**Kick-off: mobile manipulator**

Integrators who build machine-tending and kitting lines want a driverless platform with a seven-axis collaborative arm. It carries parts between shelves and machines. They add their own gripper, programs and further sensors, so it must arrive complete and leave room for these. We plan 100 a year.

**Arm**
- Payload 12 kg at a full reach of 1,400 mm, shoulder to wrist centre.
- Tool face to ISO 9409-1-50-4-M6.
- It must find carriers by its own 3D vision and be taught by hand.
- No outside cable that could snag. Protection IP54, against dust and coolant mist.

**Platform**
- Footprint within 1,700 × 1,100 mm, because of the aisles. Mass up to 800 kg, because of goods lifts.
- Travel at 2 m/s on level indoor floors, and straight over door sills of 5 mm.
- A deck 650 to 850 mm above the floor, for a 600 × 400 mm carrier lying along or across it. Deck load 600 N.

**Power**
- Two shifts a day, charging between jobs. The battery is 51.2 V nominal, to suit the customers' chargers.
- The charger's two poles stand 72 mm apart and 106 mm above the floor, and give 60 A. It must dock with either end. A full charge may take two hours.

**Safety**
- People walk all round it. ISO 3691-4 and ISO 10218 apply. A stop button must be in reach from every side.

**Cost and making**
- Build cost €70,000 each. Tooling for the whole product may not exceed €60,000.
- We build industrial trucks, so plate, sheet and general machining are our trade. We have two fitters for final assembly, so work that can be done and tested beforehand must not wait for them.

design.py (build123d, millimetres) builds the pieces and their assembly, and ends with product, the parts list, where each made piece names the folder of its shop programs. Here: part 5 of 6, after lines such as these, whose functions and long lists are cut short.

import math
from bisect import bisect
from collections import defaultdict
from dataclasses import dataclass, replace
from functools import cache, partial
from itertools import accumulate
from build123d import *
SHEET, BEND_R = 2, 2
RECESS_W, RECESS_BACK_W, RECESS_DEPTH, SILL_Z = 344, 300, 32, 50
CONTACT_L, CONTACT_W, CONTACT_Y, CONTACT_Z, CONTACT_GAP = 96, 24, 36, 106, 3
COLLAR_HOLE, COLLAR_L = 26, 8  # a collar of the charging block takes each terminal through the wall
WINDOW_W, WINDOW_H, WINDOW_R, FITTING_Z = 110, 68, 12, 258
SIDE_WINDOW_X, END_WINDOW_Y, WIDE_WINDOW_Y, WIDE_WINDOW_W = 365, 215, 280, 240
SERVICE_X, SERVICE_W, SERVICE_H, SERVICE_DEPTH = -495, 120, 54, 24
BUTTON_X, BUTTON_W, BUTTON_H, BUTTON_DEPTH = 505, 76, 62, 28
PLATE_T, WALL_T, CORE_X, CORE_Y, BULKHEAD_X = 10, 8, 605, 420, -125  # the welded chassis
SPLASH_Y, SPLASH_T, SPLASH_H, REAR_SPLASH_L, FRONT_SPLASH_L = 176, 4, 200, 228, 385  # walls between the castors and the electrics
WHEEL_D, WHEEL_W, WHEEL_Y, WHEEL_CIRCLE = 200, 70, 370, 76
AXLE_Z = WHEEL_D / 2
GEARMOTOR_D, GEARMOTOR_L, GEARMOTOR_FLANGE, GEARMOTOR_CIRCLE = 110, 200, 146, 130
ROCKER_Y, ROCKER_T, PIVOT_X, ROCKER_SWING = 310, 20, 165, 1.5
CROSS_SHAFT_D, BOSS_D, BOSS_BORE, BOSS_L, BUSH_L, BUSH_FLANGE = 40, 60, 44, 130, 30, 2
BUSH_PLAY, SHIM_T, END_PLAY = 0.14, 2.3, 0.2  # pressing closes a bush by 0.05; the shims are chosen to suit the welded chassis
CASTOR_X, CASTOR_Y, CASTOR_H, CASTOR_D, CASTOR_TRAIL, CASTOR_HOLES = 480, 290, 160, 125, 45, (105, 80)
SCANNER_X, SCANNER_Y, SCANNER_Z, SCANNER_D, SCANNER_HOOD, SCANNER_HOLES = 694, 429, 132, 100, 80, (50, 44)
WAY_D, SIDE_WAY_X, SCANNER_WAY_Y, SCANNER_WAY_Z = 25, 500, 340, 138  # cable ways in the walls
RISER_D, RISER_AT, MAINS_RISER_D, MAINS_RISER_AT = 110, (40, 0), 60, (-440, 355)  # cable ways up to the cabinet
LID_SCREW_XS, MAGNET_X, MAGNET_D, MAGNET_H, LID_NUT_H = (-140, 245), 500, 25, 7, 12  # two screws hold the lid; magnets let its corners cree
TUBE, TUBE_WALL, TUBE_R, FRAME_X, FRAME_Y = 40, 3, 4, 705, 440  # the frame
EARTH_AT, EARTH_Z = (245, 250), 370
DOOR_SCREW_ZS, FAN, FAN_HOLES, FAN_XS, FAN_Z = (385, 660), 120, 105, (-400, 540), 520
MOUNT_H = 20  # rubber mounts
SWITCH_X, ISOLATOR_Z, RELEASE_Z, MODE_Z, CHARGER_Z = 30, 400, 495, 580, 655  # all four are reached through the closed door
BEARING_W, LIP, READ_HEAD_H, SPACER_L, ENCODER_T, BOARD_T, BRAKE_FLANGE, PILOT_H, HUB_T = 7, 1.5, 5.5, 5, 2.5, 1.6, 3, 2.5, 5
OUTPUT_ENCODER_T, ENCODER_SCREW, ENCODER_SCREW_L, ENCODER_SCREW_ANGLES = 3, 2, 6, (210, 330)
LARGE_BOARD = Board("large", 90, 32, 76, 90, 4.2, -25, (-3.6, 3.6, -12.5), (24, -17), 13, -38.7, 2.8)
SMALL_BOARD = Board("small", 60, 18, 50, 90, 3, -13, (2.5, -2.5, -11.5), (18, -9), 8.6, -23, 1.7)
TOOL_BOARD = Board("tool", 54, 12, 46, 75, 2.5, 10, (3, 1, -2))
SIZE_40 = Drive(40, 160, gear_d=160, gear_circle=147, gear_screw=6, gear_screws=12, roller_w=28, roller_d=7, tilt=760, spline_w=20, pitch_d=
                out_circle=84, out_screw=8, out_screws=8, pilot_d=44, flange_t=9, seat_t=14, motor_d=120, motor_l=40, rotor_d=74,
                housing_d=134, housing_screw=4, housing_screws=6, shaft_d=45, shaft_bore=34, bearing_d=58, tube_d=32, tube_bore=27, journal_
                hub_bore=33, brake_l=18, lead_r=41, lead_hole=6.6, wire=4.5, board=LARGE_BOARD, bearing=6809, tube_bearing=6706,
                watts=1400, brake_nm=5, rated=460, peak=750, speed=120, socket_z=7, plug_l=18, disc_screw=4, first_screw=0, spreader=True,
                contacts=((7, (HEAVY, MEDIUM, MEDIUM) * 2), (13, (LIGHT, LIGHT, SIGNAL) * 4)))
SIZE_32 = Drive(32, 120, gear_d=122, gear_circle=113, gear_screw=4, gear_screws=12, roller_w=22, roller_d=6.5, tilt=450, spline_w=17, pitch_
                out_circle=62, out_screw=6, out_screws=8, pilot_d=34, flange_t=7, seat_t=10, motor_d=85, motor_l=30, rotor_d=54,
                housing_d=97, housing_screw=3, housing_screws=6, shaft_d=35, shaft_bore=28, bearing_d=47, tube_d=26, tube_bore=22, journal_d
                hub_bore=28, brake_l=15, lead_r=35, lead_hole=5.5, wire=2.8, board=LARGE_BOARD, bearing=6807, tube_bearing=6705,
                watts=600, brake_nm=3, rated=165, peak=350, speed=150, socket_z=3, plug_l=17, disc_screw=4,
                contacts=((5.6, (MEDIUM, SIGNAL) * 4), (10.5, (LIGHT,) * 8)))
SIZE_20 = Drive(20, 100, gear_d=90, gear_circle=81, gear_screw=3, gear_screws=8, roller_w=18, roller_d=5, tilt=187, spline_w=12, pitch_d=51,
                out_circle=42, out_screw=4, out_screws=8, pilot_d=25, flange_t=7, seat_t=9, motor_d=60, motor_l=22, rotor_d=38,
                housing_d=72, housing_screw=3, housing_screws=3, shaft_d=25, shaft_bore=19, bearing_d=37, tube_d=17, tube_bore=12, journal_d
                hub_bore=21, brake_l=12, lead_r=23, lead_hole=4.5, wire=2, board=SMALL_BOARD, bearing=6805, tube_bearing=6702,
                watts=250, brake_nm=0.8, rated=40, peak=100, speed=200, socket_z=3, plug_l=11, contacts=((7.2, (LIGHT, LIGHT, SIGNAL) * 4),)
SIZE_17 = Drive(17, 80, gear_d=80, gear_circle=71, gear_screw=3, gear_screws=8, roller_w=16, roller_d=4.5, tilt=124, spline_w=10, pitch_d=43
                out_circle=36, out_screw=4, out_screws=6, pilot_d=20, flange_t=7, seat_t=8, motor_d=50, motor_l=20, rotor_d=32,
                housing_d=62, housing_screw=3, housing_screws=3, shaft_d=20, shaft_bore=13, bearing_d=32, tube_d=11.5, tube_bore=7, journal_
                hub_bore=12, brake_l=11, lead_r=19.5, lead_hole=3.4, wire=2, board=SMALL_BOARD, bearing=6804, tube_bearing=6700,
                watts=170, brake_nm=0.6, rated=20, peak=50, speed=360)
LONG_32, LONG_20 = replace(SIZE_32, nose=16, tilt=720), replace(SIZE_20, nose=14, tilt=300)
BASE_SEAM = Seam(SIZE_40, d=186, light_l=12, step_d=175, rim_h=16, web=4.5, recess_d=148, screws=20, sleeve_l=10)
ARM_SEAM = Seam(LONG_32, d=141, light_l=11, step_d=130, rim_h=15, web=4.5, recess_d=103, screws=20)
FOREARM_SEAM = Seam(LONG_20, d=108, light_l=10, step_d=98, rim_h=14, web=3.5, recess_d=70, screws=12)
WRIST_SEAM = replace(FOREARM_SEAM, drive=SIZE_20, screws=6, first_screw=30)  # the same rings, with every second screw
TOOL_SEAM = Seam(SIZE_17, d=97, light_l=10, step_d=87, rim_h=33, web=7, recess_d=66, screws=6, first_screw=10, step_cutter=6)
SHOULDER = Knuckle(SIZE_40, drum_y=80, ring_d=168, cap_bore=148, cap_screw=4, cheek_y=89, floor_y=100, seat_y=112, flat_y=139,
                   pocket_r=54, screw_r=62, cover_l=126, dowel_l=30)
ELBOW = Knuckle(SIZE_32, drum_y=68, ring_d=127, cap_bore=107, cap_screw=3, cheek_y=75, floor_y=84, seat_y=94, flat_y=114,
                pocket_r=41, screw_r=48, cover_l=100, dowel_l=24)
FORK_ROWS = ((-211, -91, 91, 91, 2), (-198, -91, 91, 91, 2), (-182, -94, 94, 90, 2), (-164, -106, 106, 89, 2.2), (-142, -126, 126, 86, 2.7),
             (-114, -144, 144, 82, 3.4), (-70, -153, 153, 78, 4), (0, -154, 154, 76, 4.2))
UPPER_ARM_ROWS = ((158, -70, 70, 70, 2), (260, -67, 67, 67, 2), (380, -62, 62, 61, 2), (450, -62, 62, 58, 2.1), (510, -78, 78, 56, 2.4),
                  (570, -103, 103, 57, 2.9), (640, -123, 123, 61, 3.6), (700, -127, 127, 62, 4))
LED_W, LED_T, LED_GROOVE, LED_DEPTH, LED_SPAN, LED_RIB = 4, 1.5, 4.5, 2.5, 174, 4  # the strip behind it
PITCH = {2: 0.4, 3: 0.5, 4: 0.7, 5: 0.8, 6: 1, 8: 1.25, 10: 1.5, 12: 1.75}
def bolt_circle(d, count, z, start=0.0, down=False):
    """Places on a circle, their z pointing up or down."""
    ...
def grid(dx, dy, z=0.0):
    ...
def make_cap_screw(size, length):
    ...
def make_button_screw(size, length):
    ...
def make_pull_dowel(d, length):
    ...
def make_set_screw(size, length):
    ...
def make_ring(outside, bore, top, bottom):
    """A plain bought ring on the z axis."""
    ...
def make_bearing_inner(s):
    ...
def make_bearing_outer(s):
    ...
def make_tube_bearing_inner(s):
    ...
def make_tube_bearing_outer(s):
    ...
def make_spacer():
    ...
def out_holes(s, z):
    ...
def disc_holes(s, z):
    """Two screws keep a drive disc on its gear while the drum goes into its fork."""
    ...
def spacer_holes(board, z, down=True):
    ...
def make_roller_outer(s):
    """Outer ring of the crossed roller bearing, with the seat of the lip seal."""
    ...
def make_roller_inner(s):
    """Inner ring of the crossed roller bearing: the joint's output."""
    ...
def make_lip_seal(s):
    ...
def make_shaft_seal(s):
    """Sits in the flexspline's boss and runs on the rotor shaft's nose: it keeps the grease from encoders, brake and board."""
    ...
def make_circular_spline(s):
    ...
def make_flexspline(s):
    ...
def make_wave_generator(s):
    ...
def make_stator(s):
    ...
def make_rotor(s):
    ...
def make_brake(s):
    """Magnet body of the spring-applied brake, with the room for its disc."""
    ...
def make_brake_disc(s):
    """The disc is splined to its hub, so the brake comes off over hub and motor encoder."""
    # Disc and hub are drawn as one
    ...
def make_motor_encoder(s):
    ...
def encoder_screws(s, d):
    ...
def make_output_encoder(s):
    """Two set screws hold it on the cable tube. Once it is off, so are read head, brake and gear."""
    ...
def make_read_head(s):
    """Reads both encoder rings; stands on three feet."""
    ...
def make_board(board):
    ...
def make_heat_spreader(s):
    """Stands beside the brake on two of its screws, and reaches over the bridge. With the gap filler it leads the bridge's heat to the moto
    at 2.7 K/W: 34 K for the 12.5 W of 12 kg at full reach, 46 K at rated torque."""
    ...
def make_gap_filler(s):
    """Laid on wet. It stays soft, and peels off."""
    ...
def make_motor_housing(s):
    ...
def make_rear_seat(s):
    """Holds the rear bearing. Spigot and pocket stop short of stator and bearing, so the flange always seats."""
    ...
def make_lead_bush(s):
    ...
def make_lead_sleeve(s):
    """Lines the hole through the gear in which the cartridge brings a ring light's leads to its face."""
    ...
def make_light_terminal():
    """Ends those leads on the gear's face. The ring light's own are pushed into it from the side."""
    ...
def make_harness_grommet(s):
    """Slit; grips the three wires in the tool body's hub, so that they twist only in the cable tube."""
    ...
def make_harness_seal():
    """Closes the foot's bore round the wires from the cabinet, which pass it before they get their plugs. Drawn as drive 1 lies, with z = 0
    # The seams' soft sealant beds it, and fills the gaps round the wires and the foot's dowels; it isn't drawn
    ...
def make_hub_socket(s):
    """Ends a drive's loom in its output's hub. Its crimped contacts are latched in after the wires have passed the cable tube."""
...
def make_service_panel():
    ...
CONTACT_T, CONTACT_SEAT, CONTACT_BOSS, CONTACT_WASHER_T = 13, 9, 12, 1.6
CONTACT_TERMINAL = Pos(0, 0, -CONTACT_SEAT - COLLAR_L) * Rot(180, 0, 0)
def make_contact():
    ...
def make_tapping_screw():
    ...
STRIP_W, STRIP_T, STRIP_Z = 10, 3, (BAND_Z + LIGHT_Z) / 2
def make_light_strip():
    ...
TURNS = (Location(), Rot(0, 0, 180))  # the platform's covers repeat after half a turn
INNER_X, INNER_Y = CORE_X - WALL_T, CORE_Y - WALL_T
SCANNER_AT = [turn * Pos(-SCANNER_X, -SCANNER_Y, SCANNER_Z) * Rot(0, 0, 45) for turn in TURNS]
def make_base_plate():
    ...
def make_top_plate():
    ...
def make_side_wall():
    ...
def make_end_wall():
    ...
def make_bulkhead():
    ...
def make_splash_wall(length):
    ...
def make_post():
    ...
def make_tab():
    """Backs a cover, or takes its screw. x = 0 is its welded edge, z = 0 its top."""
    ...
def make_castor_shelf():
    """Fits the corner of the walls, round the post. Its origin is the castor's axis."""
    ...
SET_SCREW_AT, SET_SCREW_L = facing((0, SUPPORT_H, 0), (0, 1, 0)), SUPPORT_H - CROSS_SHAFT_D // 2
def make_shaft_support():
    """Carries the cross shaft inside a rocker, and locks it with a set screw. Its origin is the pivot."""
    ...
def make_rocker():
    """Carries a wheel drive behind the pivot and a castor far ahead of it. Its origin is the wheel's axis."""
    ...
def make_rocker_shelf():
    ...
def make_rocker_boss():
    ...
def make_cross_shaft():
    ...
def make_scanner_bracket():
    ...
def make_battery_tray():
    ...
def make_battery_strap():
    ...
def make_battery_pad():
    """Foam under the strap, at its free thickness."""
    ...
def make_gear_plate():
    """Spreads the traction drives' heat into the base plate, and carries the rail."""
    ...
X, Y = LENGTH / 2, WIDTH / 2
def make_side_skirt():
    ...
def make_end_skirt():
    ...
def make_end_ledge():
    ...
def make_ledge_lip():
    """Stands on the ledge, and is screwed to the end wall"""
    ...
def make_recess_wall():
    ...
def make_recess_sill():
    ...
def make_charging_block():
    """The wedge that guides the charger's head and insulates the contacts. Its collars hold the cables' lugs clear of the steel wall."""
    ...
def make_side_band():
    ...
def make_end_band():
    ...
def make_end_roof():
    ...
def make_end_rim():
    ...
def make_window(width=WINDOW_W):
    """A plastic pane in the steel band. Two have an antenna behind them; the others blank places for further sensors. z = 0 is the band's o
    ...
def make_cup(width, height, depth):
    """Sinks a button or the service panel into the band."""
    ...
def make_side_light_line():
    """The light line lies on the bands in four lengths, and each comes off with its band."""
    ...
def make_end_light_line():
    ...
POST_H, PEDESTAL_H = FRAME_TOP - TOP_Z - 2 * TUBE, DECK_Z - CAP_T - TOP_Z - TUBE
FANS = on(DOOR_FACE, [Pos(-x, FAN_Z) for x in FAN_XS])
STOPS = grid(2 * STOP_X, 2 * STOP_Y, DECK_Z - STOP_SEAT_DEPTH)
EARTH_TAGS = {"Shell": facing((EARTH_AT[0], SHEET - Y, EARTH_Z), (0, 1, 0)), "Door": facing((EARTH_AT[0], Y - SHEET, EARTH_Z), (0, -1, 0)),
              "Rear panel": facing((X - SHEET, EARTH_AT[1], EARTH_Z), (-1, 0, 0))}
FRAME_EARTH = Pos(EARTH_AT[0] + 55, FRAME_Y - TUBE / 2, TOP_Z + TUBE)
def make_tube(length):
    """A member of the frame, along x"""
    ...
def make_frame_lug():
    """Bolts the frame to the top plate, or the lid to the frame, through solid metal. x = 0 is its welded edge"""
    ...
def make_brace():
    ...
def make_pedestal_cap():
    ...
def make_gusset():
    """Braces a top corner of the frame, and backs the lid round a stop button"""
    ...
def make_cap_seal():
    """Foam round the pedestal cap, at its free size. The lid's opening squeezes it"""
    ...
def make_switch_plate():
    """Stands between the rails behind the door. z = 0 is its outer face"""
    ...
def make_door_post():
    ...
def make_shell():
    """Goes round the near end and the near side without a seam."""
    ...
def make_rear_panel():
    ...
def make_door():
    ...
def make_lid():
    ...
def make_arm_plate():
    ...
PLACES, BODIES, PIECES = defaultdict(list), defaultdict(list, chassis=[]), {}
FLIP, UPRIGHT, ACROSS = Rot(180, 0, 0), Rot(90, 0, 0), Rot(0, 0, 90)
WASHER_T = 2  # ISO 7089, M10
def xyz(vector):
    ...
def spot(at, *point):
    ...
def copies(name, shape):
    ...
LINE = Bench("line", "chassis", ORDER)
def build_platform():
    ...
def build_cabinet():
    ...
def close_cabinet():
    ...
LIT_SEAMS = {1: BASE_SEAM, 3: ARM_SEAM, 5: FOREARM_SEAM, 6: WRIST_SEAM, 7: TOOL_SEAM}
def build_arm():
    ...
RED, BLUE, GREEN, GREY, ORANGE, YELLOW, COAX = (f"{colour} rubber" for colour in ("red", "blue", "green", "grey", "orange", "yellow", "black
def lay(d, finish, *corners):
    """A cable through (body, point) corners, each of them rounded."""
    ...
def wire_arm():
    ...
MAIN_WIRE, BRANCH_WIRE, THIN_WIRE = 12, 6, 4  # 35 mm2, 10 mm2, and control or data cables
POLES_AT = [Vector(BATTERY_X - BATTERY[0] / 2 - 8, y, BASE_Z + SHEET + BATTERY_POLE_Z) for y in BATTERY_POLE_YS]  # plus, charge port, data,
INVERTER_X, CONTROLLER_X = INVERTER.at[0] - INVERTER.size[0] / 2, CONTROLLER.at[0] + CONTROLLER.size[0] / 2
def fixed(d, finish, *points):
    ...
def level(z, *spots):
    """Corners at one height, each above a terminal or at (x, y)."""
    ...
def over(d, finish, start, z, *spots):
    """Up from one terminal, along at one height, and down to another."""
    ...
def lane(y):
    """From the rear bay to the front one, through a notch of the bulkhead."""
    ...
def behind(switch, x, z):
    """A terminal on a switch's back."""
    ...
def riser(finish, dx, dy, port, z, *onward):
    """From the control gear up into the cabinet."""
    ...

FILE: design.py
def wire_power():
    def mains(finish, start, z, dx, high, *onward):
        x, y = MAINS_RISER_AT[0] + dx, MAINS_RISER_AT[1]
        fixed(MAIN_WIRE, finish, start, *level(z, start, *[(x, 100)] * (start.Y < 0), (x, y)), (x, y, high), *onward)

    plus, _, _, minus = POLES_AT
    line, load, feed = behind(ISOLATOR, -16, -8), behind(ISOLATOR, -16, 12), behind(ISOLATOR, 16, 12)
    for finish, pole, stud in ((RED, plus, FUSE.terminal(0, -20)), (BLUE, minus, MINUS_BAR.terminal(0, 20))):
        fixed(MAIN_WIRE, finish, pole, *level(pole.Z, stud), stud)
    mains(RED, FUSE.terminal(0, 25), 245, 0, line.Z, (line.X, MAINS_RISER_AT[1], line.Z), line)
    mains(RED, CONTACTORS[0].terminal(0, 20), 245, -15, load.Z, (load.X, MAINS_RISER_AT[1], load.Z), load)
    mains(BLUE, MINUS_BAR.terminal(0, 40), 245, 15, EARTH_Z + 2, (-20, MAINS_RISER_AT[1], EARTH_Z + 2), (-20, 175, line.Z), (INVERTER_X, 175, line.Z))
    fixed(MAIN_WIRE, RED, feed, (feed.X, 195, feed.Z), (INVERTER_X, 195, feed.Z))
    fixed(13, GREY, (INVERTER_X, 80, 410), (CONTROLLER_X, 80, 410))
    over(MAIN_WIRE, RED, CONTACTORS[0].terminal(-20, -20), 145, CONTACTORS[1].terminal(-20, 20))
    over(MAIN_WIRE, RED, CONTACTORS[1].terminal(-10, -20), 145, TRACTION_FUSES.terminal(0, 20))
    right, left = TRACTION
    over(BRANCH_WIRE, RED, TRACTION_FUSES.terminal(-10, -22), 272, *lane(-278), right.terminal(-10, -30))
    over(BRANCH_WIRE, RED, TRACTION_FUSES.terminal(10, -22), 272, *lane(-262), left.terminal(-10, -30))
    over(BRANCH_WIRE, BLUE, MINUS_BAR.terminal(10, -35), 288, *lane(262), right.terminal(-30, 30))
    over(BRANCH_WIRE, BLUE, MINUS_BAR.terminal(10, -20), 280, *lane(302), left.terminal(-30, 30))
    for side, hand, unit in ((-1, "right", right), (1, "left", left)):
        back = ROCKER_Y - ROCKER_T / 2 - GEARMOTOR_L
        for d, finish, y, z, plug in ((18, ORANGE, 29, 215, unit.terminal(-62, side * 25)), (7, GREEN, 9, 185, unit.terminal(-62, -side * 25))):
            gland = (0, side * (back + y), AXLE_Z + GEARMOTOR_D / 2 - 10)
            lay(d, finish, *((f"{hand} rocker", point) for point in (gland, *level(z, gland))), *(("chassis", point) for point in (*level(z, plug), plug)))
    over(THIN_WIRE, RED, CONTACTORS[0].terminal(18, 20), 125, CONTROL_FUSE.terminal(0, 15))
    over(THIN_WIRE, RED, CONTROL_FUSE.terminal(0, -15), 288, *lane(270), CONVERTER.terminal(-45, -10))
    over(THIN_WIRE, BLUE, MINUS_BAR.terminal(10, -5), 272, *lane(358), CONVERTER.terminal(-45, 10))
    over(BRANCH_WIRE, GREY, CONVERTER.terminal(-20, 0), 175, SAFETY.terminal(-20, 45))

    # Charging: the front port is the rear one turned round, and so are its poles.
    rear, front = CHARGE_SWITCHES
    stud = X - RECESS_DEPTH - COLLAR_L - CONTACT_WASHER_T - 6
    for side, finish, z, y in ((-1, RED, 280, -262), (1, BLUE, 288, -318)):
        port, inlet, outlet = POLES_AT[1] + (0, 4 * side, 0), front.terminal(0, 12 * side), rear.terminal(-15, 12 * side)
        fixed(BRANCH_WIRE, finish, port, *level(port.Z, inlet), inlet)
        over(BRANCH_WIRE, finish, front.terminal(-15, 12 * side), 110, rear.terminal(15, 12 * side))
        fixed(BRANCH_WIRE, finish, *level(CONTACT_Z, (-stud, side * CONTACT_Y), (-CORE_X - 15, side * CONTACT_Y), outlet), outlet)
        start, wall = front.terminal(15, 4 * side + 16), (INNER_X - 12, -side * CONTACT_Y)
        fixed(BRANCH_WIRE, finish, start, *level(z, start, *lane(y), wall), *level(CONTACT_Z, wall, (stud, wall[1])))
        start, end, shaft = rear.terminal(0, 14 * side), behind(CHARGER, -12 * side, 6 * side), (MAINS_RISER_AT[0] - 9 * side, MAINS_RISER_AT[1] + 17)
        way = [(5 * side - 580, y) for y in (start.Y + 45, shaft[1])]
        fixed(BRANCH_WIRE, finish, start, *level(255 + 6 * side, start, *way, shaft), *level(end.Z, shaft, (end.X, shaft[1])), end)

    # Protective earth
    ends = {name: spot(tag, 0, 0, EARTH_TAG_L) for name, tag in EARTH_TAGS.items()}
    for dx, dy, end in ((0, -22, ends["Shell"]), (0, 22, ends["Door"]), (5, 0, ends["Rear panel"]), (5, -11, (INVERTER_X, 160, EARTH_Z)), (-5, 0, (CONTROLLER_X, EARTH_AT[1], EARTH_Z))):
        fixed(3.5, YELLOW, EARTH_BAR.terminal(dx, dy), *level(EARTH_Z, EARTH_BAR.terminal(dx, dy)), end)
    over(3.5, YELLOW, EARTH_BAR.terminal(5, 11), EARTH_Z + 10, spot(FRAME_EARTH, 0, 0, EARTH_TAG_L))


def wire_controls():
    right, left = TRACTION
    over(THIN_WIRE, GREY, SAFETY.terminal(-5, -45), 175, COMPUTER.terminal(-5, 18))
    over(THIN_WIRE, GREEN, SAFETY.terminal(5, -45), 175, COMPUTER.terminal(5, 18))
    over(THIN_WIRE, GREEN, COMPUTER.terminal(15, 0), 210, RADIO.terminal(15, 0))
    over(THIN_WIRE, GREY, right.terminal(65, 30), 260, SAFETY.terminal(-45, -30))
    over(THIN_WIRE, GREY, left.terminal(65, -30), 180, SAFETY.terminal(-45, 30))
    over(THIN_WIRE, GREEN, right.terminal(65, -30), 180, COMPUTER.terminal(-50, 0))
    over(THIN_WIRE, GREEN, right.terminal(45, 30), 115, left.terminal(45, -30))
    bend = POLES_AT[2] - (17, 0, 0)
    fixed(THIN_WIRE, GREEN, POLES_AT[2], bend, *level(272, bend, *lane(278), port := COMPUTER.terminal(-40, 25)), port)
    over(THIN_WIRE, GREY, CONTACTORS[0].terminal(18, -5), 280, *lane(334), SAFETY.terminal(-35, 45))
    over(THIN_WIRE, GREY, CONTACTORS[1].terminal(18, 5), 280, *lane(-358), SAFETY.terminal(-35, -45))
    over(THIN_WIRE, GREY, CHARGE_SWITCHES[0].terminal(0, 0), 280, *lane(-326), SAFETY.terminal(-25, -30))
    over(THIN_WIRE, GREY, CHARGE_SWITCHES[1].terminal(15, -5), 280, *lane(-310), SAFETY.terminal(-25, -15))

    # Scanners: supply and safety outputs, and Ethernet
    for turn, at, finish, dz, z, way, port in ((TURNS[0], SCANNER_AT[0], GREY, 3, 272, lane(-326), SAFETY.terminal(40, -35)),
                                               (TURNS[0], SCANNER_AT[0], GREEN, -3, 288, lane(-326), COMPUTER.terminal(-30, -25)),
                                               (TURNS[1], SCANNER_AT[1], GREY, 3, 270, [], SAFETY.terminal(45, 45)),
                                               (TURNS[1], SCANNER_AT[1], GREEN, -3, 250, [], COMPUTER.terminal(50, 25))):
        inlet = [spot(at, SCANNER_D / 2 + reach, 0, SCANNER_BODY_H / 2 + dz) for reach in (2, 22)]
        inside = [spot(turn, x, y, SCANNER_WAY_Z + dz) for x, y in ((-CORE_X - 14, -SCANNER_WAY_Y), (20 - INNER_X, -SCANNER_WAY_Y), (20 - INNER_X, -197 - 2 * dz))]
        fixed(THIN_WIRE, finish, *inlet, *inside, *level(z, inside[-1], *way, port), port)

    # Fittings in the band
    button, panel = (BUTTON_X, BUTTON_DEPTH + BARREL_L - Y), (SERVICE_X, SERVICE_DEPTH + BARREL_L - Y)
    for turn, fitting, z, way, port in ((TURNS[0], button, 220, [], SAFETY.terminal(25, -30)), (TURNS[0], panel, 272, lane(-342), COMPUTER.terminal(-15, -25)),
                                        (TURNS[1], button, 288, [(-410, INNER_Y - 20), (-200, 326), lane(326)[1]], SAFETY.terminal(10, 45)),
                                        (TURNS[1], panel, 250, [], COMPUTER.terminal(35, 0))):
        fixed(THIN_WIRE, GREY, spot(turn, *fitting, FITTING_Z), spot(turn, fitting[0], 20 - INNER_Y, FITTING_Z), *level(z, *way, port), port)
    x, z = SERVICE_X - 6, 256
    for turn, side, way in ((TURNS[0], -1, []), (TURNS[1], 1, [*level(280, (-x, 350), (-372, 350)), (-372, 350, z)])):  # the key switches, to the battery
        pole = POLES_AT[2] + (0, 6 * side, 0)
        fixed(THIN_WIRE, GREY, spot(turn, x, panel[1], FITTING_Z), spot(turn, x, 20 - INNER_Y, FITTING_Z), *way, *level(z, pole - (26, 0, 0)), pole - (26, 0, 0), pole)
    for side, z in ((-1, 190), (1, 250)):
        port = RADIO.terminal(-15, 8 * side)
        fixed(3, COAX, *level(FITTING_Z, *((SIDE_WINDOW_X, side * y) for y in (Y - SHEET - ANTENNA_T, CASTOR_Y))), *level(z, port), port)

    # Up the riser to the cabinet
    stops = [place.position - (0, 0, BARREL_L) for place in (STOPS[2], STOPS[0], STOPS[1], STOPS[3])]
    riser(GREY, -20, -35, SAFETY.terminal(25, -10), 180, (20, -340, 660), *level(660, stops[0] - (5, 0, 0)), stops[0] - (5, 0, 0))
    for start, end, z in zip(stops, stops[1:], (675, 665, 675)):
        over(THIN_WIRE, GREY, start + (0, 5, 0), z, end - (0, 5, 0))
    riser(GREEN, -35, -15, COMPUTER.terminal(-25, 10), 210, (CONTROLLER_X, -15, 440))
    riser(GREY, -35, 5, SAFETY.terminal(-10, 0), 240, (CONTROLLER_X, 5, 440))
    fans = [spot(fan, 0, -FAN / 2 + 2, -SHEET - FAN_T) for fan in FANS]
    riser(GREY, 30, 30, SAFETY.terminal(25, 30), 250, *level(fans[1].Z, (RISER_AT[0] + 30, 360), (fans[1].X, 360)), fans[1])
    fixed(THIN_WIRE, GREY, fans[1] - (20, 0, 0), *level(fans[1].Z, (fans[1].X - 20, 380), (fans[0].X, 380)), fans[0])
    riser(GREY, 15, -40, SAFETY.terminal(10, -20), 190, (55, -FRAME_Y - 2.5, 365), (55, -FRAME_Y - 2.5, STRIP_Z + STRIP_W / 2))
    for dx, port, z in ((-10, SAFETY.terminal(10, 15), 200), (0, right.terminal(20, -20), 220), (10, left.terminal(20, 10), 210)):
        riser(GREY, dx, 42, port, z, behind(RELEASE, RISER_AT[0] + dx - SWITCH_X, 0))
    riser(GREY, 20, 42, SAFETY.terminal(-5, 25), 230, behind(MODE, RISER_AT[0] + 20 - SWITCH_X - 10, 0))
    port = behind(RELEASE, -15, 0)
    fixed(THIN_WIRE, GREY, port, *level(port.Z, (port.X, 270), (CONTROLLER_X, 270)))

# ---------------------------------------------------------------- Pieces
WHITE, BLACK, DARK, BRIGHT = "#f1f2f4 paint", "#1b1b1d paint", "#3a3d42 paint", "chrome"
STEEL, ALUMINIUM = "mild steel S235", "aluminium 6061-T6"
SIZES, SEAMS, KNUCKLES = (SIZE_40, SIZE_32, SIZE_20, SIZE_17), ("base", "arm", "wrist", "tool"), ("shoulder", "elbow")


def made(material, finish, *names):
    PIECES.update({name: {"folder": name.lower().replace(" ", "_"), "material": material, "finish": finish} for name in names})


def bought(name, what, material, finish, grams, *threads):
    PIECES[name] = {"bought": what, "material": material, "finish": finish, "grams": grams}
    if threads:
        PIECES[name]["threads"] = [thread for group in threads for thread in group]


def thread(size, depth, places, male=False, pitch=None):
    """Threads that run from each place down."""
    return [{"male": male, "d": size, "pitch": pitch or PITCH[size], "from": xyz(place.position), "to": xyz(spot(place, 0, 0, -depth))} for place in places]


def list_made_pieces():
    made(STEEL, BLACK, "Base plate", "Side wall", "End wall", "Bulkhead", "Post", "Tab", "Castor shelf", "Shaft support", "Top plate", "Rocker", "Rocker boss",
         "Rocker shelf", "Scanner bracket", "Long rail", "Frame lug", "Cross rail", "Corner post", "Pedestal post", "Brace", "Pedestal cap", "Gusset", "Door post",
         "Rear splash wall", "Front splash wall", "Switch plate")
    made("steel DC01", BLACK, "Battery tray", "Battery strap", "Side skirt", "End skirt", "End ledge", "Recess wall", "Recess sill", "Ledge lip", "Side band", "End band", "End roof", "End rim")
    made("steel C45", "steel", "Cross shaft")
    made("aluminium 5052-H32", "aluminium", "Gear plate")
    made("aluminium 5052-H32", WHITE, "Shell", "Rear panel", "Door")
    made("ABS", "#f1f2f4 plastic", "Lid")
    made(STEEL, BRIGHT, "Arm plate")
    made("PA12", "#202226 plastic", "Charging block", "Button cup", "Panel cup", "Wide window")
    made("ABS", "#202226 plastic", "Window")
    made("acrylic", "#19e0d0 plastic", "Side light line", "End light line")
    made("foam", "black rubber", "Battery pad", "Cap seal", "Wrist gasket", "Head gasket", *(f"Cheek gasket {name}" for name in KNUCKLES))
    made("rubber", "black rubber", "Harness grommet size 17", "Harness seal")
    made("aluminium A356", WHITE, "Foot", "Shoulder fork", "Shoulder drum", "Upper arm", "Elbow body", "Forearm", "Wrist housing")
    made("PA12", WHITE, "Wrist cover", "Head shell", *(f"Cheek cover {name}" for name in KNUCKLES))
    made("acrylic", "#8fc4ff plastic", "Light arc", *(f"Light ring {name}" for name in SEAMS))
    made("acrylic", "#101216 plastic", "Lens window")
    made(ALUMINIUM, BRIGHT, "Tool body")
    made(ALUMINIUM, "aluminium", *(f"Output ring {name}" for name in SEAMS[:-1]))
    made("aluminium 5052-H32", BRIGHT, *(f"Seam cover {name}" for name in SEAMS[:-1]))
    made(ALUMINIUM, "aluminium", "Heat spreader", "Camera holder")
    made(ALUMINIUM, DARK, *(f"{piece} {name}" for piece in ("Drive disc", "End cap") for name in KNUCKLES))
    made("steel C45", "steel", *(f"Pivot hub {name}" for name in KNUCKLES))
    made("stainless steel 303", "stainless steel", "Tool flange")
    made(ALUMINIUM, "aluminium", *(f"{piece} size {s.size}" for piece in ("Motor housing", "Rear seat", "Clamp ring", "Cable tube") for s in SIZES))
    made("alloy steel 42CrMo4", "steel", *(f"Rotor shaft size {s.size}" for s in SIZES))
    made("FR4", "green", "Tool board", *(f"Drive board {board.name}" for board in (LARGE_BOARD, SMALL_BOARD)))


# Estimated masses of such parts, by drive size 40, 32, 20 and 17, and for the long gears of size 32 and 20.
GEAR_GRAMS = {"Circular spline": (1100, 680, 260, 190, 680, 260), "Roller ring": (1250, 680, 310, 250, 1180, 570), "Wave generator": (650, 330, 70, 45, 330, 70),
              "Flexspline": (150, 100, 40, 30, 100, 40), "Output flange": (1300, 600, 250, 170, 1420, 610), "Lip seal": (8, 6, 4, 3, 6, 4), "Shaft seal": (3, 2, 1.5, 1, 2, 1.5)}
DRIVE_GRAMS = {"Stator": (1480, 560, 220, 140), "Rotor": (510, 200, 65, 50), "Brake": (620, 380, 150, 130), "Brake disc": (80, 50, 25, 18),
               "Motor encoder ring": (8, 6, 4, 4), "Output encoder ring": (20, 15, 10, 8), "Read head": (14, 12, 8, 7), "Lead bush": (0.1,) * 4,
               "Bearing": (40, 28, 22, 18), "Tube bearing": (8, 7, 4, 2), "Hub socket": (30, 16, 8), "Hub plug": (42, 26, 11)}
HUB_CONTACTS = ("2 x 60 A, 4 x 30 A, 8 x 13 A", "4 x 30 A, 8 x 13 A", "8 x 13 A")


def list_gears():
    for k, s in enumerate((*SIZES, LONG_32, LONG_20)):
        rollers = "two rows of crossed rollers" if s.nose else "a crossed roller bearing"
        gear = f"sealed strain wave gear unit {s.label}, {s.ratio}:1, {s.gear_d} across, with {rollers} for {s.tilt} Nm of tilt"
        threads = thread(s.out_screw, s.out_depth - 0.5, out_holes(s, 0)) + (thread(s.disc_screw, s.out_depth - 0.5, disc_holes(s, 0)) if s.disc_screw else [])
        for name, grams in GEAR_GRAMS.items():
            look = ("rubber NBR", "black rubber") if name.endswith("seal") else ("steel", "steel")
            bought(f"{name} {s.label}", gear, *look, grams[k], *[threads] * (name == "Output flange"))
    for label in (seam.drive.label for seam in LIT_SEAMS.values()):
        bought(f"Lead sleeve {label}", f"insulating sleeve 3.3 x 2.3, cut to length for drive {label}", "PA6", "white plastic", 0.3)


def list_bought_pieces():
    for k, s in enumerate(SIZES):
        part = lambda name, what, material, finish, *threads: bought(f"{name} {s.label}", what, material, finish, DRIVE_GRAMS[name][k], *threads)
        motor = f"frameless servo motor {s.motor_d} x {s.motor_l}, 48 V {s.watts} W"
        brake, encoder = f"spring-applied brake {s.brake_nm} Nm, 48 V 10 W", f"absolute encoder 20 bit for drive size {s.size}"
        for name in ("Hub socket", "Hub plug") if s.contacts else ():
            part(name, f"round latching mixed-contact {name[4:]} {s.hub_bore} across, 60 V, {HUB_CONTACTS[k]}, 4 signal contacts and a 50 ohm coaxial one", "PA6", "black plastic")
        part("Stator", motor, "steel", "copper")
        part("Rotor", motor, "steel", "blackened steel")
        part("Brake", brake, "steel", "zinc steel", thread(3, 6, spacer_holes(s.board, s.brake_z)))
        part("Lead bush", f"insulating bush {s.lead_hole} x 8.5", "PA6", "white plastic")
        part("Brake disc", brake, "steel", "blackened steel")
        part("Motor encoder ring", f"motor ring of {encoder}", "steel", "blackened steel")
        part("Output encoder ring", f"output ring of {encoder}", "steel", "blackened steel",
             thread(ENCODER_SCREW, (s.shaft_d - s.journal_d) / 2 + 3, encoder_screws(s, s.shaft_d + 5)))
        part("Read head", f"double read head of {encoder}, 3.3 V", "FR4", "green plastic")
        for ring in ("outer", "inner"):
            bought(f"Bearing {s.bearing} {ring} ring", f"ball bearing {s.bearing}-2RS", "steel", "steel", DRIVE_GRAMS["Bearing"][k] / 2)
            bought(f"Bearing {s.tube_bearing} {ring} ring", f"ball bearing {s.tube_bearing}-ZZ", "steel", "steel", DRIVE_GRAMS["Tube bearing"][k] / 2)
    for name, k in zip(KNUCKLES, (SHOULDER, ELBOW)):
        d = k.drive.dowel_d
        bought(f"Pull dowel {name}", f"dowel pin with inside thread, ISO 8735, {d} x {k.dowel_l}", "steel", "steel", round(d * d * k.dowel_l / 170))
    for name in SEAMS:
        bought(f"Ring light {name}", "blue LED strip 4 wide, 12 V 2 W", "silicone", "#8fc4ff plastic", 6)
        bought(f"Light bush {name}", f"insulating sleeve 2.9 x 2.2, cut to length for the {name} ring", "PA6", "white plastic", 0.1)
    for unit in (*POWER_UNITS, *TRACTION, *RAIL_UNITS, *SWITCHES, CONTROLLER, INVERTER, EARTH_BAR):
        bought(unit.name, unit.bought, "steel" if unit.screws == 4 else "PC", "#8d9196 paint", unit.grams)
    origin, barrel = [Location()], thread(BARREL_D, BARREL_L, [Location()], True, 1.5)
    drive, wheel = "servo motor 48 V 1.5 kW with planetary gearbox 20:1, 4 Nm brake and safety encoder", "drive wheel 200 x 70, polyurethane on cast iron, 800 kg"
    castor, stop = "swivel castor 125 x 50, polyurethane, 500 kg", "emergency stop button 22 mm, two NC contacts 24 V 2 A"
    bought("Arc light", "blue LED strip 4 wide, 12 V 1.5 W", "silicone", "#8fc4ff plastic", 3)
    bought("Light bush arc", "insulating sleeve 2.9 x 2.2, cut to length for the arc", "PA6", "white plastic", 0.1)
    bought("Gap filler", "thermal gap filler 6 W/mK, insulating, from the cartridge", "silicone", "#d9a0a8 plastic", 7)
    bought("Shim pack", "shim rings DIN 988, 40 x 50, packed to 1 to 3.6", "steel", "steel", 13)
    bought("Spacer", "hexagon spacer M3 x 5", "brass", "brass", 1.5, thread(3, 2 * SPACER_L, origin, True), thread(3, SPACER_L - 0.5, [Pos(0, 0, SPACER_L)]))
    bought("Tool key", "push button with a plain barrel of 8, 24 V 0.1 A", "PC", "#22304a plastic", 4)
    bought("Light terminal", "push-in terminal, two poles, 2 A", "PA6", "white plastic", 0.2)
    bought("Tool socket", "panel socket M8, 6 poles, 24 V 1 A", "brass", "steel", 8, thread(8, 12, origin, True))
    bought("Camera", "3D camera module with microphones, GMSL2 with power over coax, 12 V 3 W", "aluminium", "black plastic", 25, thread(3, 5, camera_holes(0)))
    bought("Wheel drive", drive, "steel", "#2d3036 paint", 9500)
    bought("Wheel drive hub", drive, "steel", "steel", 2500, thread(8, 16, bolt_circle(WHEEL_CIRCLE, 6, HUB_Z)))
    bought("Wheel centre", wheel, "cast iron", "#8d9196 paint", 4200)
    bought("Tyre", wheel, "TPU", "#7a4a21 plastic", 750)
    bought("Castor plate", castor, "steel", "zinc steel", 1400)
    bought("Castor fork", castor, "steel", "zinc steel", 1300)
    bought("Castor wheel", castor, "TPU", "#7a4a21 plastic", 1700)
    bought("Bush", "flanged bronze bush 40 C8 x 44 x 32", "phosphor bronze", "bronze", 80)
    bought("Circlip", "circlip DIN 471, 40 x 1.75", "spring steel", "blackened steel", 6)
    bought("Battery", "LiFePO4 battery 51.2 V 80 Ah with protection board, thermistors, remote on-off input and fused, switched charge port", "steel", "#27466e paint", 42000)
    bought("Rail", "mounting rail EN 60715, 35 x 7.5", "steel", "zinc steel", 110)
    bought("Scanner", "safety laser scanner 275 degrees with slowing and stop fields and Ethernet, 24 V 4 W", "aluminium", "#141416 plastic", 670, thread(5, 10, [hole * FLIP for hole in grid(*SCANNER_HOLES)]))
    bought("Charging contact", "charging contact 96 x 24, 60 V 60 A", "brass", "#8a6a34 paint", 226, thread(6, 15, [CONTACT_TERMINAL]))
    bought("Contact washer", "large washer 6.4 x 18 x 1.6", "brass", "brass", 3)
    bought("Stop button", stop, "PA6", "black plastic", 40, barrel)
    bought("Stop button head", stop, "PA6", "#c8202a plastic", 15)
    bought("Service panel", "service panel with key switch, start button and Ethernet socket, 24 V", "aluminium", "#9a9a98 paint", 90, barrel)
    bought("Locknut", "locknut M22 x 1.5", "brass", "steel", 8, thread(BARREL_D, 5, [Pos(0, 0, 5)], pitch=1.5))
    bought("Light strip", "RGB LED strip 10 wide with corner links, 24 V 45 W", "silicone", "#19e0d0 plastic", 180)
    bought("Rubber mount", "rubber mount 30 x 20, M8", "rubber NR", "black rubber", 35, thread(8, 8, origin, True), thread(8, 9, [Pos(0, 0, MOUNT_H)]))
    bought("Fan", "fan 120 x 38 with finger guards, 24 V 6 W", "PBT-GF30", "black plastic", 280, thread(4, 12, grid(FAN_HOLES, FAN_HOLES)))
    bought("Wall grommet", f"cable grommet for a hole of {WAY_D} in {WALL_T} mm plate", "rubber EPDM", "black rubber", 3)
    bought("Riser grommet", f"cable grommet for a hole of {RISER_D} in {PLATE_T} mm plate", "rubber EPDM", "black rubber", 15)
    bought("Mains grommet", f"cable grommet for a hole of {MAINS_RISER_D} in {PLATE_T} mm plate", "rubber EPDM", "black rubber", 8)
    bought("Edge trim", f"self-adhesive edge trim for {WALL_T} mm plate", "rubber EPDM", "black rubber", 8)
    bought("Earth tag", "weld-on earthing disc 30 with a 6.3 tag", "aluminium", "aluminium", 3)
    bought("Frame earth tag", "weld-on earthing disc 30 with a 6.3 tag, steel", "steel", "steel", 9)
    bought("Isolator handle", ISOLATOR.bought, "PA6", "#c8202a plastic", 30)
    bought("Brake release knob", RELEASE.bought, "PA6", "black plastic", 12)
    bought("Antenna", "self-adhesive passive WLAN and 5G antenna 90 x 40", "ABS", "black plastic", 25)
    bought("Magnet", f"pot magnet {MAGNET_D} x {MAGNET_H}, 200 N", "steel", "zinc steel", 25)
    bought("Lid nut", "bonding nut M10 on a plate of 38", "steel", "zinc steel", 24, thread(10, LID_NUT_H, origin))
    PIECES["Circlip"]["flexible"] = True
    PIECES["Encoder screw"] = {"bought": f"ISO4026 M{ENCODER_SCREW}x{ENCODER_SCREW_L}"}
    PIECES["Set screw"] = {"bought": f"ISO4026 M6x{SET_SCREW_L}"}
    PIECES["Washer"], PIECES["Tapping screw"] = {"bought": "ISO7089 M10"}, {"bought": "TAPPING 4.2x16"}


if __name__ == "__main__":
    build_platform()
    build_cabinet()
    build_arm()
    close_cabinet()
    wire_arm()
    wire_power()
    wire_controls()
    list_made_pieces()
    list_gears()
    list_bought_pieces()
    assembly = Compound(children=[
        *copies("Base plate", make_base_plate()),  # Base plate
        *copies("Side wall", make_side_wall()),  # Side wall
        *copies("End wall", make_end_wall()),  # End wall
        *copies("Bulkhead", make_bulkhead()),  # Bulkhead
        *copies("Post", make_post()),  # Post
        *copies("Tab", make_tab()),  # Tab
        *copies("Castor shelf", make_castor_shelf()),  # Castor shelf
        *copies("Rear splash wall", make_splash_wall(REAR_SPLASH_L)),  # Rear splash wall
        *copies("Front splash wall", make_splash_wall(FRONT_SPLASH_L)),  # Front splash wall
        *copies("Castor plate", make_castor_plate()),  # Castor plate
        *copies("Castor fork", make_castor_fork()),  # Castor fork
        *copies("Castor wheel", make_castor_wheel()),  # Castor wheel
        *copies("Washer", make_washer(20, 10.5, WASHER_T)),  # Washer
        *copies("Shaft support", make_shaft_support()),  # Shaft support
        *copies("Rocker", make_rocker()),  # Rocker
        *copies("Rocker boss", make_rocker_boss()),  # Rocker boss
        *copies("Rocker shelf", make_rocker_shelf()),  # Rocker shelf
        *copies("Bush", make_bush()),  # Bush
        *copies("Shim pack", make_washer(CROSS_SHAFT_D + 10, CROSS_SHAFT_D + 0.1, SHIM_T)),  # Shim pack
        *copies("Wheel drive", make_gearmotor()),  # Wheel drive
        *copies("Wheel drive hub", make_gearmotor_hub()),  # Wheel drive hub
        *copies("Wheel centre", make_wheel_centre()),  # Wheel centre
        *copies("Tyre", make_tyre()),  # Tyre
        *copies("Cross shaft", make_cross_shaft()),  # Cross shaft
        *copies("Circlip", make_circlip()),  # Circlip
        *copies("Set screw", make_set_screw(6, SET_SCREW_L)),  # Set screw
        *copies("Wall grommet", make_grommet(WAY_D, WALL_T)),  # Wall grommet
        *copies("Edge trim", make_edge_trim()),  # Edge trim
        *copies("Battery tray", make_battery_tray()),  # Battery tray
        *copies("Battery", make_battery()),  # Battery
        *copies("Battery strap", make_battery_strap()),  # Battery strap
        *copies("Battery pad", make_battery_pad()),  # Battery pad
        *copies("Main fuse", make_unit(FUSE)),  # Main fuse
        *copies("Minus bar", make_unit(MINUS_BAR)),  # Minus bar
        *copies("Traction fuses", make_unit(TRACTION_FUSES)),  # Traction fuses
        *copies("Control fuse", make_unit(CONTROL_FUSE)),  # Control fuse
        *copies("Contactor", make_unit(CONTACTORS[0])),  # Contactor
        *copies("Charge contactor", make_unit(CHARGE_SWITCHES[0])),  # Charge contactor
        *copies("Gear plate", make_gear_plate()),  # Gear plate
        *copies("Rail", make_rail()),  # Rail
        *copies("Computer", make_unit(COMPUTER)),  # Computer
        *copies("Safety controller", make_unit(SAFETY)),  # Safety controller
        *copies("Converter", make_unit(CONVERTER)),  # Converter
        *copies("Radio", make_unit(RADIO)),  # Radio
        *copies("Traction drive", make_unit(TRACTION[0])),  # Traction drive
        *copies("Scanner bracket", make_scanner_bracket()),  # Scanner bracket
        *copies("Scanner", make_scanner()),  # Scanner
        *copies("End skirt", make_end_skirt()),  # End skirt
        *copies("Recess sill", make_recess_sill()),  # Recess sill
        *copies("Recess wall", make_recess_wall()),  # Recess wall
        *copies("End ledge", make_end_ledge()),  # End ledge
        *copies("Ledge lip", make_ledge_lip()),  # Ledge lip
        *copies("Charging block", make_charging_block()),  # Charging block
        *copies("Tapping screw", make_tapping_screw()),  # Tapping screw
        *copies("Charging contact", make_contact()),  # Charging contact
        *copies("Contact washer", make_washer(18, 6.4, CONTACT_WASHER_T)),  # Contact washer
        *copies("Side skirt", make_side_skirt()),  # Side skirt
        *copies("Top plate", make_top_plate()),  # Top plate
        *copies("Riser grommet", make_grommet(RISER_D, PLATE_T)),  # Riser grommet
        *copies("Mains grommet", make_grommet(MAINS_RISER_D, PLATE_T)),  # Mains grommet
        *copies("End band", make_end_band()),  # End band
        *copies("End rim", make_end_rim()),  # End rim
        *copies("End roof", make_end_roof()),  # End roof
        *copies("End light line", make_end_light_line()),  # End light line
        *copies("Window", make_window()),  # Window
        *copies("Wide window", make_window(WIDE_WINDOW_W)),  # Wide window
        *copies("Antenna", make_antenna()),  # Antenna
        *copies("Side band", make_side_band()),  # Side band
        *copies("Side light line", make_side_light_line()),  # Side light line
        *copies("Button cup", make_cup(BUTTON_W, BUTTON_H, BUTTON_DEPTH)),  # Button cup
        *copies("Panel cup", make_cup(SERVICE_W, SERVICE_H, SERVICE_DEPTH)),  # Panel cup
        *copies("Stop button", make_stop_body()),  # Stop button
        *copies("Stop button head", make_stop_mushroom()),  # Stop button head
        *copies("Locknut", make_locknut()),  # Locknut
        *copies("Service panel", make_service_panel()),  # Service panel
        *copies("Rubber mount", make_mount()),  # Rubber mount
        *copies("Arm controller", make_unit(CONTROLLER)),  # Arm controller
        *copies("Inverter", make_unit(INVERTER)),  # Inverter
        *copies("Earth bar", make_unit(EARTH_BAR)),  # Earth bar
        *copies("Long rail", make_tube(2 * FRAME_X)),  # Long rail
        *copies("Cross rail", make_tube(2 * (FRAME_Y - TUBE))),  # Cross rail
        *copies("Corner post", make_tube(POST_H)),  # Corner post
        *copies("Pedestal post", make_tube(PEDESTAL_H)),  # Pedestal post
        *copies("Brace", make_brace()),  # Brace
        *copies("Pedestal cap", make_pedestal_cap()),  # Pedestal cap
        *copies("Gusset", make_gusset()),  # Gusset
        *copies("Frame lug", make_frame_lug()),  # Frame lug
        *copies("Door post", make_door_post()),  # Door post
        *copies("Switch plate", make_switch_plate()),  # Switch plate
        *copies("Frame earth tag", make_earth_tag()),  # Frame earth tag
        *copies("Light strip", make_light_strip()),  # Light strip
        *copies("Isolator", make_switch(ISOLATOR)),  # Isolator
        *copies("Isolator handle", make_isolator_handle()),  # Isolator handle
        *copies("Brake release", make_switch(RELEASE)),  # Brake release
        *copies("Brake release knob", make_release_knob()),  # Brake release knob
        *copies("Mode selector", make_switch(MODE, (-12, 20), (12, 16))),  # Mode selector
        *copies("Charging socket", make_switch(CHARGER, (-11, 18), (11, 18))),  # Charging socket
        *copies("Shell", make_shell()),  # Shell
        *copies("Earth tag", make_earth_tag()),  # Earth tag
        *copies("Rear panel", make_rear_panel()),  # Rear panel
        *copies("Cap seal", make_cap_seal()),  # Cap seal
        *copies("Lid", make_lid()),  # Lid
        *copies("Magnet", make_ring(MAGNET_D, 0, 0, -MAGNET_H)),  # Magnet
        *copies("Lid nut", make_lid_nut()),  # Lid nut
        *copies("Arm plate", make_arm_plate()),  # Arm plate
        *copies("Foot", make_foot()),  # Foot
        *copies("Rotor shaft size 40", make_rotor_shaft(SIZE_40)),  # Rotor shaft size 40
        *copies("Rotor size 40", make_rotor(SIZE_40)),  # Rotor size 40
        *copies("Clamp ring size 40", make_clamp_ring(SIZE_40)),  # Clamp ring size 40
        *copies("Motor housing size 40", make_motor_housing(SIZE_40)),  # Motor housing size 40
        *copies("Bearing 6809 outer ring", make_bearing_outer(SIZE_40)),  # Bearing 6809 outer ring
        *copies("Bearing 6809 inner ring", make_bearing_inner(SIZE_40)),  # Bearing 6809 inner ring
        *copies("Stator size 40", make_stator(SIZE_40)),  # Stator size 40
        *copies("Rear seat size 40", make_rear_seat(SIZE_40)),  # Rear seat size 40
        *copies("Lead bush size 40", make_lead_bush(SIZE_40)),  # Lead bush size 40
        *copies("Brake size 40", make_brake(SIZE_40)),  # Brake size 40
        *copies("Brake disc size 40", make_brake_disc(SIZE_40)),  # Brake disc size 40
        *copies("Circular spline size 40", make_circular_spline(SIZE_40)),  # Circular spline size 40
        *copies("Roller ring size 40", make_roller_outer(SIZE_40)),  # Roller ring size 40
        *copies("Lip seal size 40", make_lip_seal(SIZE_40)),  # Lip seal size 40
        *copies("Wave generator size 40", make_wave_generator(SIZE_40)),  # Wave generator size 40
        *copies("Flexspline size 40", make_flexspline(SIZE_40)),  # Flexspline size 40
        *copies("Shaft seal size 40", make_shaft_seal(SIZE_40)),  # Shaft seal size 40
        *copies("Output flange size 40", make_roller_inner(SIZE_40)),  # Output flange size 40
        *copies("Cable tube size 40", make_cable_tube(SIZE_40)),  # Cable tube size 40
        *copies("Bearing 6706 outer ring", make_tube_bearing_outer(SIZE_40)),  # Bearing 6706 outer ring
        *copies("Bearing 6706 inner ring", make_tube_bearing_inner(SIZE_40)),  # Bearing 6706 inner ring
        *copies("Motor encoder ring size 40", make_motor_encoder(SIZE_40)),  # Motor encoder ring size 40
        *copies("Read head size 40", make_read_head(SIZE_40)),  # Read head size 40
        *copies("Spacer", make_spacer()),  # Spacer
        *copies("Output encoder ring size 40", make_output_encoder(SIZE_40)),  # Output encoder ring size 40
        *copies("Encoder screw", make_set_screw(ENCODER_SCREW, ENCODER_SCREW_L)),  # Encoder screw
        *copies("Drive board large", make_board(LARGE_BOARD)),  # Drive board large
        *copies("Gap filler", make_gap_filler(SIZE_40)),  # Gap filler
        *copies("Heat spreader", make_heat_spreader(SIZE_40)),  # Heat spreader
        *copies("Lead sleeve size 40", make_lead_sleeve(SIZE_40)),  # Lead sleeve size 40
        *copies("Light terminal", make_light_terminal()),  # Light terminal
        *copies("Light bush base", make_light_bush(BASE_SEAM)),  # Light bush base
        *copies("Ring light base", make_ring_leds(BASE_SEAM)),  # Ring light base
        *copies("Light ring base", make_light_ring(BASE_SEAM)),  # Light ring base
        *copies("Output ring base", make_output_ring(BASE_SEAM)),  # Output ring base
        *copies("Hub socket size 40", make_hub_socket(SIZE_40)),  # Hub socket size 40
        *copies("Hub plug size 40", make_hub_plug(SIZE_40)),  # Hub plug size 40
        *copies("Harness seal", make_harness_seal()),  # Harness seal
        *copies("Seam cover base", make_seam_cover(BASE_SEAM)),  # Seam cover base
        *copies("Shoulder fork", make_shoulder_fork()),  # Shoulder fork
        *copies("Shoulder drum", make_shoulder_drum()),  # Shoulder drum
        *copies("Light bush arc", make_lead_liner(LED_RIB)),  # Light bush arc
        *copies("Arc light", make_arc_leds()),  # Arc light
        *copies("Light arc", make_light_arc()),  # Light arc
        *copies("Drive disc shoulder", make_drive_disc(SHOULDER)),  # Drive disc shoulder
        *copies("End cap shoulder", make_end_cap(SHOULDER)),  # End cap shoulder
        *copies("Pull dowel shoulder", make_pull_dowel(SIZE_40.dowel_d, SHOULDER.dowel_l)),  # Pull dowel shoulder
        *copies("Pivot hub shoulder", make_pivot_hub(SHOULDER)),  # Pivot hub shoulder
        *copies("Cheek cover shoulder", make_cheek_cover(SHOULDER, FORK_ROWS)),  # Cheek cover shoulder
        *copies("Cheek gasket shoulder", make_cheek_gasket(SHOULDER)),  # Cheek gasket shoulder
        *copies("Upper arm", make_upper_arm()),  # Upper arm
        *copies("Rotor shaft size 32", make_rotor_shaft(SIZE_32)),  # Rotor shaft size 32
        *copies("Rotor size 32", make_rotor(SIZE_32)),  # Rotor size 32
        *copies("Clamp ring size 32", make_clamp_ring(SIZE_32)),  # Clamp ring size 32
        *copies("Motor housing size 32", make_motor_housing(SIZE_32)),  # Motor housing size 32
        *copies("Bearing 6807 outer ring", make_bearing_outer(SIZE_32)),  # Bearing 6807 outer ring
        *copies("Bearing 6807 inner ring", make_bearing_inner(SIZE_32)),  # Bearing 6807 inner ring
        *copies("Stator size 32", make_stator(SIZE_32)),  # Stator size 32
        *copies("Rear seat size 32", make_rear_seat(SIZE_32)),  # Rear seat size 32
        *copies("Lead bush size 32", make_lead_bush(SIZE_32)),  # Lead bush size 32
        *copies("Brake size 32", make_brake(SIZE_32)),  # Brake size 32
        *copies("Brake disc size 32", make_brake_disc(SIZE_32)),  # Brake disc size 32
        *copies("Circular spline size 32", make_circular_spline(SIZE_32)),  # Circular spline size 32
        *copies("Roller ring size 32", make_roller_outer(SIZE_32)),  # Roller ring size 32
        *copies("Lip seal size 32", make_lip_seal(SIZE_32)),  # Lip seal size 32
        *copies("Wave generator size 32", make_wave_generator(SIZE_32)),  # Wave generator size 32
        *copies("Flexspline size 32", make_flexspline(SIZE_32)),  # Flexspline size 32
        *copies("Shaft seal size 32", make_shaft_seal(SIZE_32)),  # Shaft seal size 32
        *copies("Output flange size 32", make_roller_inner(SIZE_32)),  # Output flange size 32
        *copies("Circular spline size 32 long", make_circular_spline(LONG_32)),  # Circular spline size 32 long
        *copies("Roller ring size 32 long", make_roller_outer(LONG_32)),  # Roller ring size 32 long
        *copies("Lip seal size 32 long", make_lip_seal(LONG_32)),  # Lip seal size 32 long
        *copies("Wave generator size 32 long", make_wave_generator(LONG_32)),  # Wave generator size 32 long
        *copies("Flexspline size 32 long", make_flexspline(LONG_32)),  # Flexspline size 32 long
        *copies("Shaft seal size 32 long", make_shaft_seal(LONG_32)),  # Shaft seal size 32 long
        *copies("Output flange size 32 long", make_roller_inner(LONG_32)),  # Output flange size 32 long
        *copies("Lead sleeve size 32 long", make_lead_sleeve(LONG_32)),  # Lead sleeve size 32 long
        *copies("Cable tube size 32", make_cable_tube(SIZE_32)),  # Cable tube size 32
        *copies("Bearing 6705 outer ring", make_tube_bearing_outer(SIZE_32)),  # Bearing 6705 outer ring
        *copies("Bearing 6705 inner ring", make_tube_bearing_inner(SIZE_32)),  # Bearing 6705 inner ring
        *copies("Motor encoder ring size 32", make_motor_encoder(SIZE_32)),  # Motor encoder ring size 32
        *copies("Read head size 32", make_read_head(SIZE_32)),  # Read head size 32
        *copies("Output encoder ring size 32", make_output_encoder(SIZE_32)),  # Output encoder ring size 32
        *copies("Light bush arm", make_light_bush(ARM_SEAM)),  # Light bush arm
        *copies("Ring light arm", make_ring_leds(ARM_SEAM)),  # Ring light arm
        *copies("Light ring arm", make_light_ring(ARM_SEAM)),  # Light ring arm

        *copies("Output ring arm", make_output_ring(ARM_SEAM)),  # Output ring arm
        *copies("Hub socket size 32", make_hub_socket(SIZE_32)),  # Hub socket size 32
        *copies("Hub plug size 32", make_hub_plug(SIZE_32)),  # Hub plug size 32
        *copies("Seam cover arm", make_seam_cover(ARM_SEAM)),  # Seam cover arm
        *copies("Elbow body", make_elbow_body()),  # Elbow body
        *copies("Drive disc elbow", make_drive_disc(ELBOW)),  # Drive disc elbow
        *copies("End cap elbow", make_end_cap(ELBOW)),  # End cap elbow
        *copies("Pull dowel elbow", make_pull_dowel(SIZE_32.dowel_d, ELBOW.dowel_l)),  # Pull dowel elbow
        *copies("Pivot hub elbow", make_pivot_hub(ELBOW)),  # Pivot hub elbow
        *copies("Cheek cover elbow", make_cheek_cover(ELBOW, UPPER_ARM_ROWS)),  # Cheek cover elbow
        *copies("Cheek gasket elbow", make_cheek_gasket(ELBOW)),  # Cheek gasket elbow
        *copies("Forearm", make_forearm()),  # Forearm
        *copies("Rotor shaft size 20", make_rotor_shaft(SIZE_20)),  # Rotor shaft size 20
        *copies("Rotor size 20", make_rotor(SIZE_20)),  # Rotor size 20
        *copies("Clamp ring size 20", make_clamp_ring(SIZE_20)),  # Clamp ring size 20
        *copies("Motor housing size 20", make_motor_housing(SIZE_20)),  # Motor housing size 20
        *copies("Bearing 6805 outer ring", make_bearing_outer(SIZE_20)),  # Bearing 6805 outer ring
        *copies("Bearing 6805 inner ring", make_bearing_inner(SIZE_20)),  # Bearing 6805 inner ring
        *copies("Stator size 20", make_stator(SIZE_20)),  # Stator size 20
        *copies("Rear seat size 20", make_rear_seat(SIZE_20)),  # Rear seat size 20
        *copies("Lead bush size 20", make_lead_bush(SIZE_20)),  # Lead bush size 20
        *copies("Brake size 20", make_brake(SIZE_20)),  # Brake size 20
        *copies("Brake disc size 20", make_brake_disc(SIZE_20)),  # Brake disc size 20
        *copies("Circular spline size 20", make_circular_spline(SIZE_20)),  # Circular spline size 20
        *copies("Roller ring size 20", make_roller_outer(SIZE_20)),  # Roller ring size 20
        *copies("Lip seal size 20", make_lip_seal(SIZE_20)),  # Lip seal size 20
        *copies("Wave generator size 20", make_wave_generator(SIZE_20)),  # Wave generator size 20
        *copies("Flexspline size 20", make_flexspline(SIZE_20)),  # Flexspline size 20
        *copies("Shaft seal size 20", make_shaft_seal(SIZE_20)),  # Shaft seal size 20
        *copies("Output flange size 20", make_roller_inner(SIZE_20)),  # Output flange size 20
        *copies("Circular spline size 20 long", make_circular_spline(LONG_20)),  # Circular spline size 20 long
        *copies("Roller ring size 20 long", make_roller_outer(LONG_20)),  # Roller ring size 20 long
        *copies("Lip seal size 20 long", make_lip_seal(LONG_20)),  # Lip seal size 20 long
        *copies("Wave generator size 20 long", make_wave_generator(LONG_20)),  # Wave generator size 20 long
        *copies("Flexspline size 20 long", make_flexspline(LONG_20)),  # Flexspline size 20 long
        *copies("Shaft seal size 20 long", make_shaft_seal(LONG_20)),  # Shaft seal size 20 long
        *copies("Output flange size 20 long", make_roller_inner(LONG_20)),  # Output flange size 20 long
        *copies("Lead sleeve size 20 long", make_lead_sleeve(LONG_20)),  # Lead sleeve size 20 long
        *copies("Cable tube size 20", make_cable_tube(SIZE_20)),  # Cable tube size 20
        *copies("Bearing 6702 outer ring", make_tube_bearing_outer(SIZE_20)),  # Bearing 6702 outer ring
        *copies("Bearing 6702 inner ring", make_tube_bearing_inner(SIZE_20)),  # Bearing 6702 inner ring
        *copies("Motor encoder ring size 20", make_motor_encoder(SIZE_20)),  # Motor encoder ring size 20
        *copies("Read head size 20", make_read_head(SIZE_20)),  # Read head size 20
        *copies("Output encoder ring size 20", make_output_encoder(SIZE_20)),  # Output encoder ring size 20
        *copies("Drive board small", make_board(SMALL_BOARD)),  # Drive board small
        *copies("Lead sleeve size 20", make_lead_sleeve(SIZE_20)),  # Lead sleeve size 20
        *copies("Light bush wrist", make_light_bush(WRIST_SEAM)),  # Light bush wrist
        *copies("Ring light wrist", make_ring_leds(WRIST_SEAM)),  # Ring light wrist
        *copies("Light ring wrist", make_light_ring(WRIST_SEAM)),  # Light ring wrist
        *copies("Output ring wrist", make_output_ring(FOREARM_SEAM)),  # Output ring wrist
        *copies("Hub socket size 20", make_hub_socket(SIZE_20)),  # Hub socket size 20
        *copies("Hub plug size 20", make_hub_plug(SIZE_20)),  # Hub plug size 20
        *copies("Seam cover wrist", make_seam_cover(FOREARM_SEAM)),  # Seam cover wrist
        *copies("Wrist cover", make_wrist_cover()),  # Wrist cover
        *copies("Wrist gasket", make_gasket(wrist_opening)),  # Wrist gasket
        *copies("Wrist housing", make_wrist_housing()),  # Wrist housing
        *copies("Rotor shaft size 17", make_rotor_shaft(SIZE_17)),  # Rotor shaft size 17
        *copies("Rotor size 17", make_rotor(SIZE_17)),  # Rotor size 17
        *copies("Clamp ring size 17", make_clamp_ring(SIZE_17)),  # Clamp ring size 17
        *copies("Motor housing size 17", make_motor_housing(SIZE_17)),  # Motor housing size 17
        *copies("Bearing 6804 outer ring", make_bearing_outer(SIZE_17)),  # Bearing 6804 outer ring
        *copies("Bearing 6804 inner ring", make_bearing_inner(SIZE_17)),  # Bearing 6804 inner ring
        *copies("Stator size 17", make_stator(SIZE_17)),  # Stator size 17
        *copies("Rear seat size 17", make_rear_seat(SIZE_17)),  # Rear seat size 17
        *copies("Lead bush size 17", make_lead_bush(SIZE_17)),  # Lead bush size 17
        *copies("Brake size 17", make_brake(SIZE_17)),  # Brake size 17
        *copies("Brake disc size 17", make_brake_disc(SIZE_17)),  # Brake disc size 17
        *copies("Circular spline size 17", make_circular_spline(SIZE_17)),  # Circular spline size 17
        *copies("Roller ring size 17", make_roller_outer(SIZE_17)),  # Roller ring size 17
        *copies("Lip seal size 17", make_lip_seal(SIZE_17)),  # Lip seal size 17
        *copies("Wave generator size 17", make_wave_generator(SIZE_17)),  # Wave generator size 17
        *copies("Flexspline size 17", make_flexspline(SIZE_17)),  # Flexspline size 17
        *copies("Shaft seal size 17", make_shaft_seal(SIZE_17)),  # Shaft seal size 17
        *copies("Output flange size 17", make_roller_inner(SIZE_17)),  # Output flange size 17
        *copies("Cable tube size 17", make_cable_tube(SIZE_17)),  # Cable tube size 17
        *copies("Bearing 6700 outer ring", make_tube_bearing_outer(SIZE_17)),  # Bearing 6700 outer ring
        *copies("Bearing 6700 inner ring", make_tube_bearing_inner(SIZE_17)),  # Bearing 6700 inner ring
        *copies("Motor encoder ring size 17", make_motor_encoder(SIZE_17)),  # Motor encoder ring size 17
        *copies("Read head size 17", make_read_head(SIZE_17)),  # Read head size 17
        *copies("Output encoder ring size 17", make_output_encoder(SIZE_17)),  # Output encoder ring size 17
        *copies("Lead sleeve size 17", make_lead_sleeve(SIZE_17)),  # Lead sleeve size 17
        *copies("Light bush tool", make_light_bush(TOOL_SEAM)),  # Light bush tool
        *copies("Ring light tool", make_ring_leds(TOOL_SEAM)),  # Ring light tool
        *copies("Light ring tool", make_light_ring(TOOL_SEAM)),  # Light ring tool
        *copies("Tool body", make_tool_body()),  # Tool body
        *copies("Harness grommet size 17", make_harness_grommet(SIZE_17)),  # Harness grommet size 17
        *copies("Tool board", make_board(TOOL_BOARD)),  # Tool board
        *copies("Tool key", make_tool_key()),  # Tool key
        *copies("Tool socket", make_tool_socket()),  # Tool socket
        *copies("Tool flange", make_tool_flange()),  # Tool flange
        *copies("Head shell", make_head_shell()),  # Head shell
        *copies("Camera holder", make_camera_holder()),  # Camera holder
        *copies("Camera", make_camera()),  # Camera
        *copies("Lens window", make_lens_window()),  # Lens window
        *copies("Head gasket", make_gasket(head_opening)),  # Head gasket
        *copies("Door", make_door()),  # Door
        *copies("Fan", make_fan()),  # Fan
        *copies("Button screw M4x12", make_button_screw(4, 12)),  # Button screw M4x12
        *copies("Button screw M5x12", make_button_screw(5, 12)),  # Button screw M5x12
        *copies("Button screw M6x10", make_button_screw(6, 10)),  # Button screw M6x10
        *copies("Button screw M6x12", make_button_screw(6, 12)),  # Button screw M6x12
        *copies("Cap screw M3x5", make_cap_screw(3, 5)),  # Cap screw M3x5
        *copies("Cap screw M3x8", make_cap_screw(3, 8)),  # Cap screw M3x8
        *copies("Cap screw M3x10", make_cap_screw(3, 10)),  # Cap screw M3x10
        *copies("Cap screw M3x12", make_cap_screw(3, 12)),  # Cap screw M3x12
        *copies("Cap screw M3x20", make_cap_screw(3, 20)),  # Cap screw M3x20
        *copies("Cap screw M3x30", make_cap_screw(3, 30)),  # Cap screw M3x30
        *copies("Cap screw M3x35", make_cap_screw(3, 35)),  # Cap screw M3x35
        *copies("Cap screw M3x40", make_cap_screw(3, 40)),  # Cap screw M3x40
        *copies("Cap screw M3x45", make_cap_screw(3, 45)),  # Cap screw M3x45
        *copies("Cap screw M3x50", make_cap_screw(3, 50)),  # Cap screw M3x50
        *copies("Cap screw M3x60", make_cap_screw(3, 60)),  # Cap screw M3x60
        *copies("Cap screw M4x12", make_cap_screw(4, 12)),  # Cap screw M4x12
        *copies("Cap screw M4x16", make_cap_screw(4, 16)),  # Cap screw M4x16
        *copies("Cap screw M4x20", make_cap_screw(4, 20)),  # Cap screw M4x20
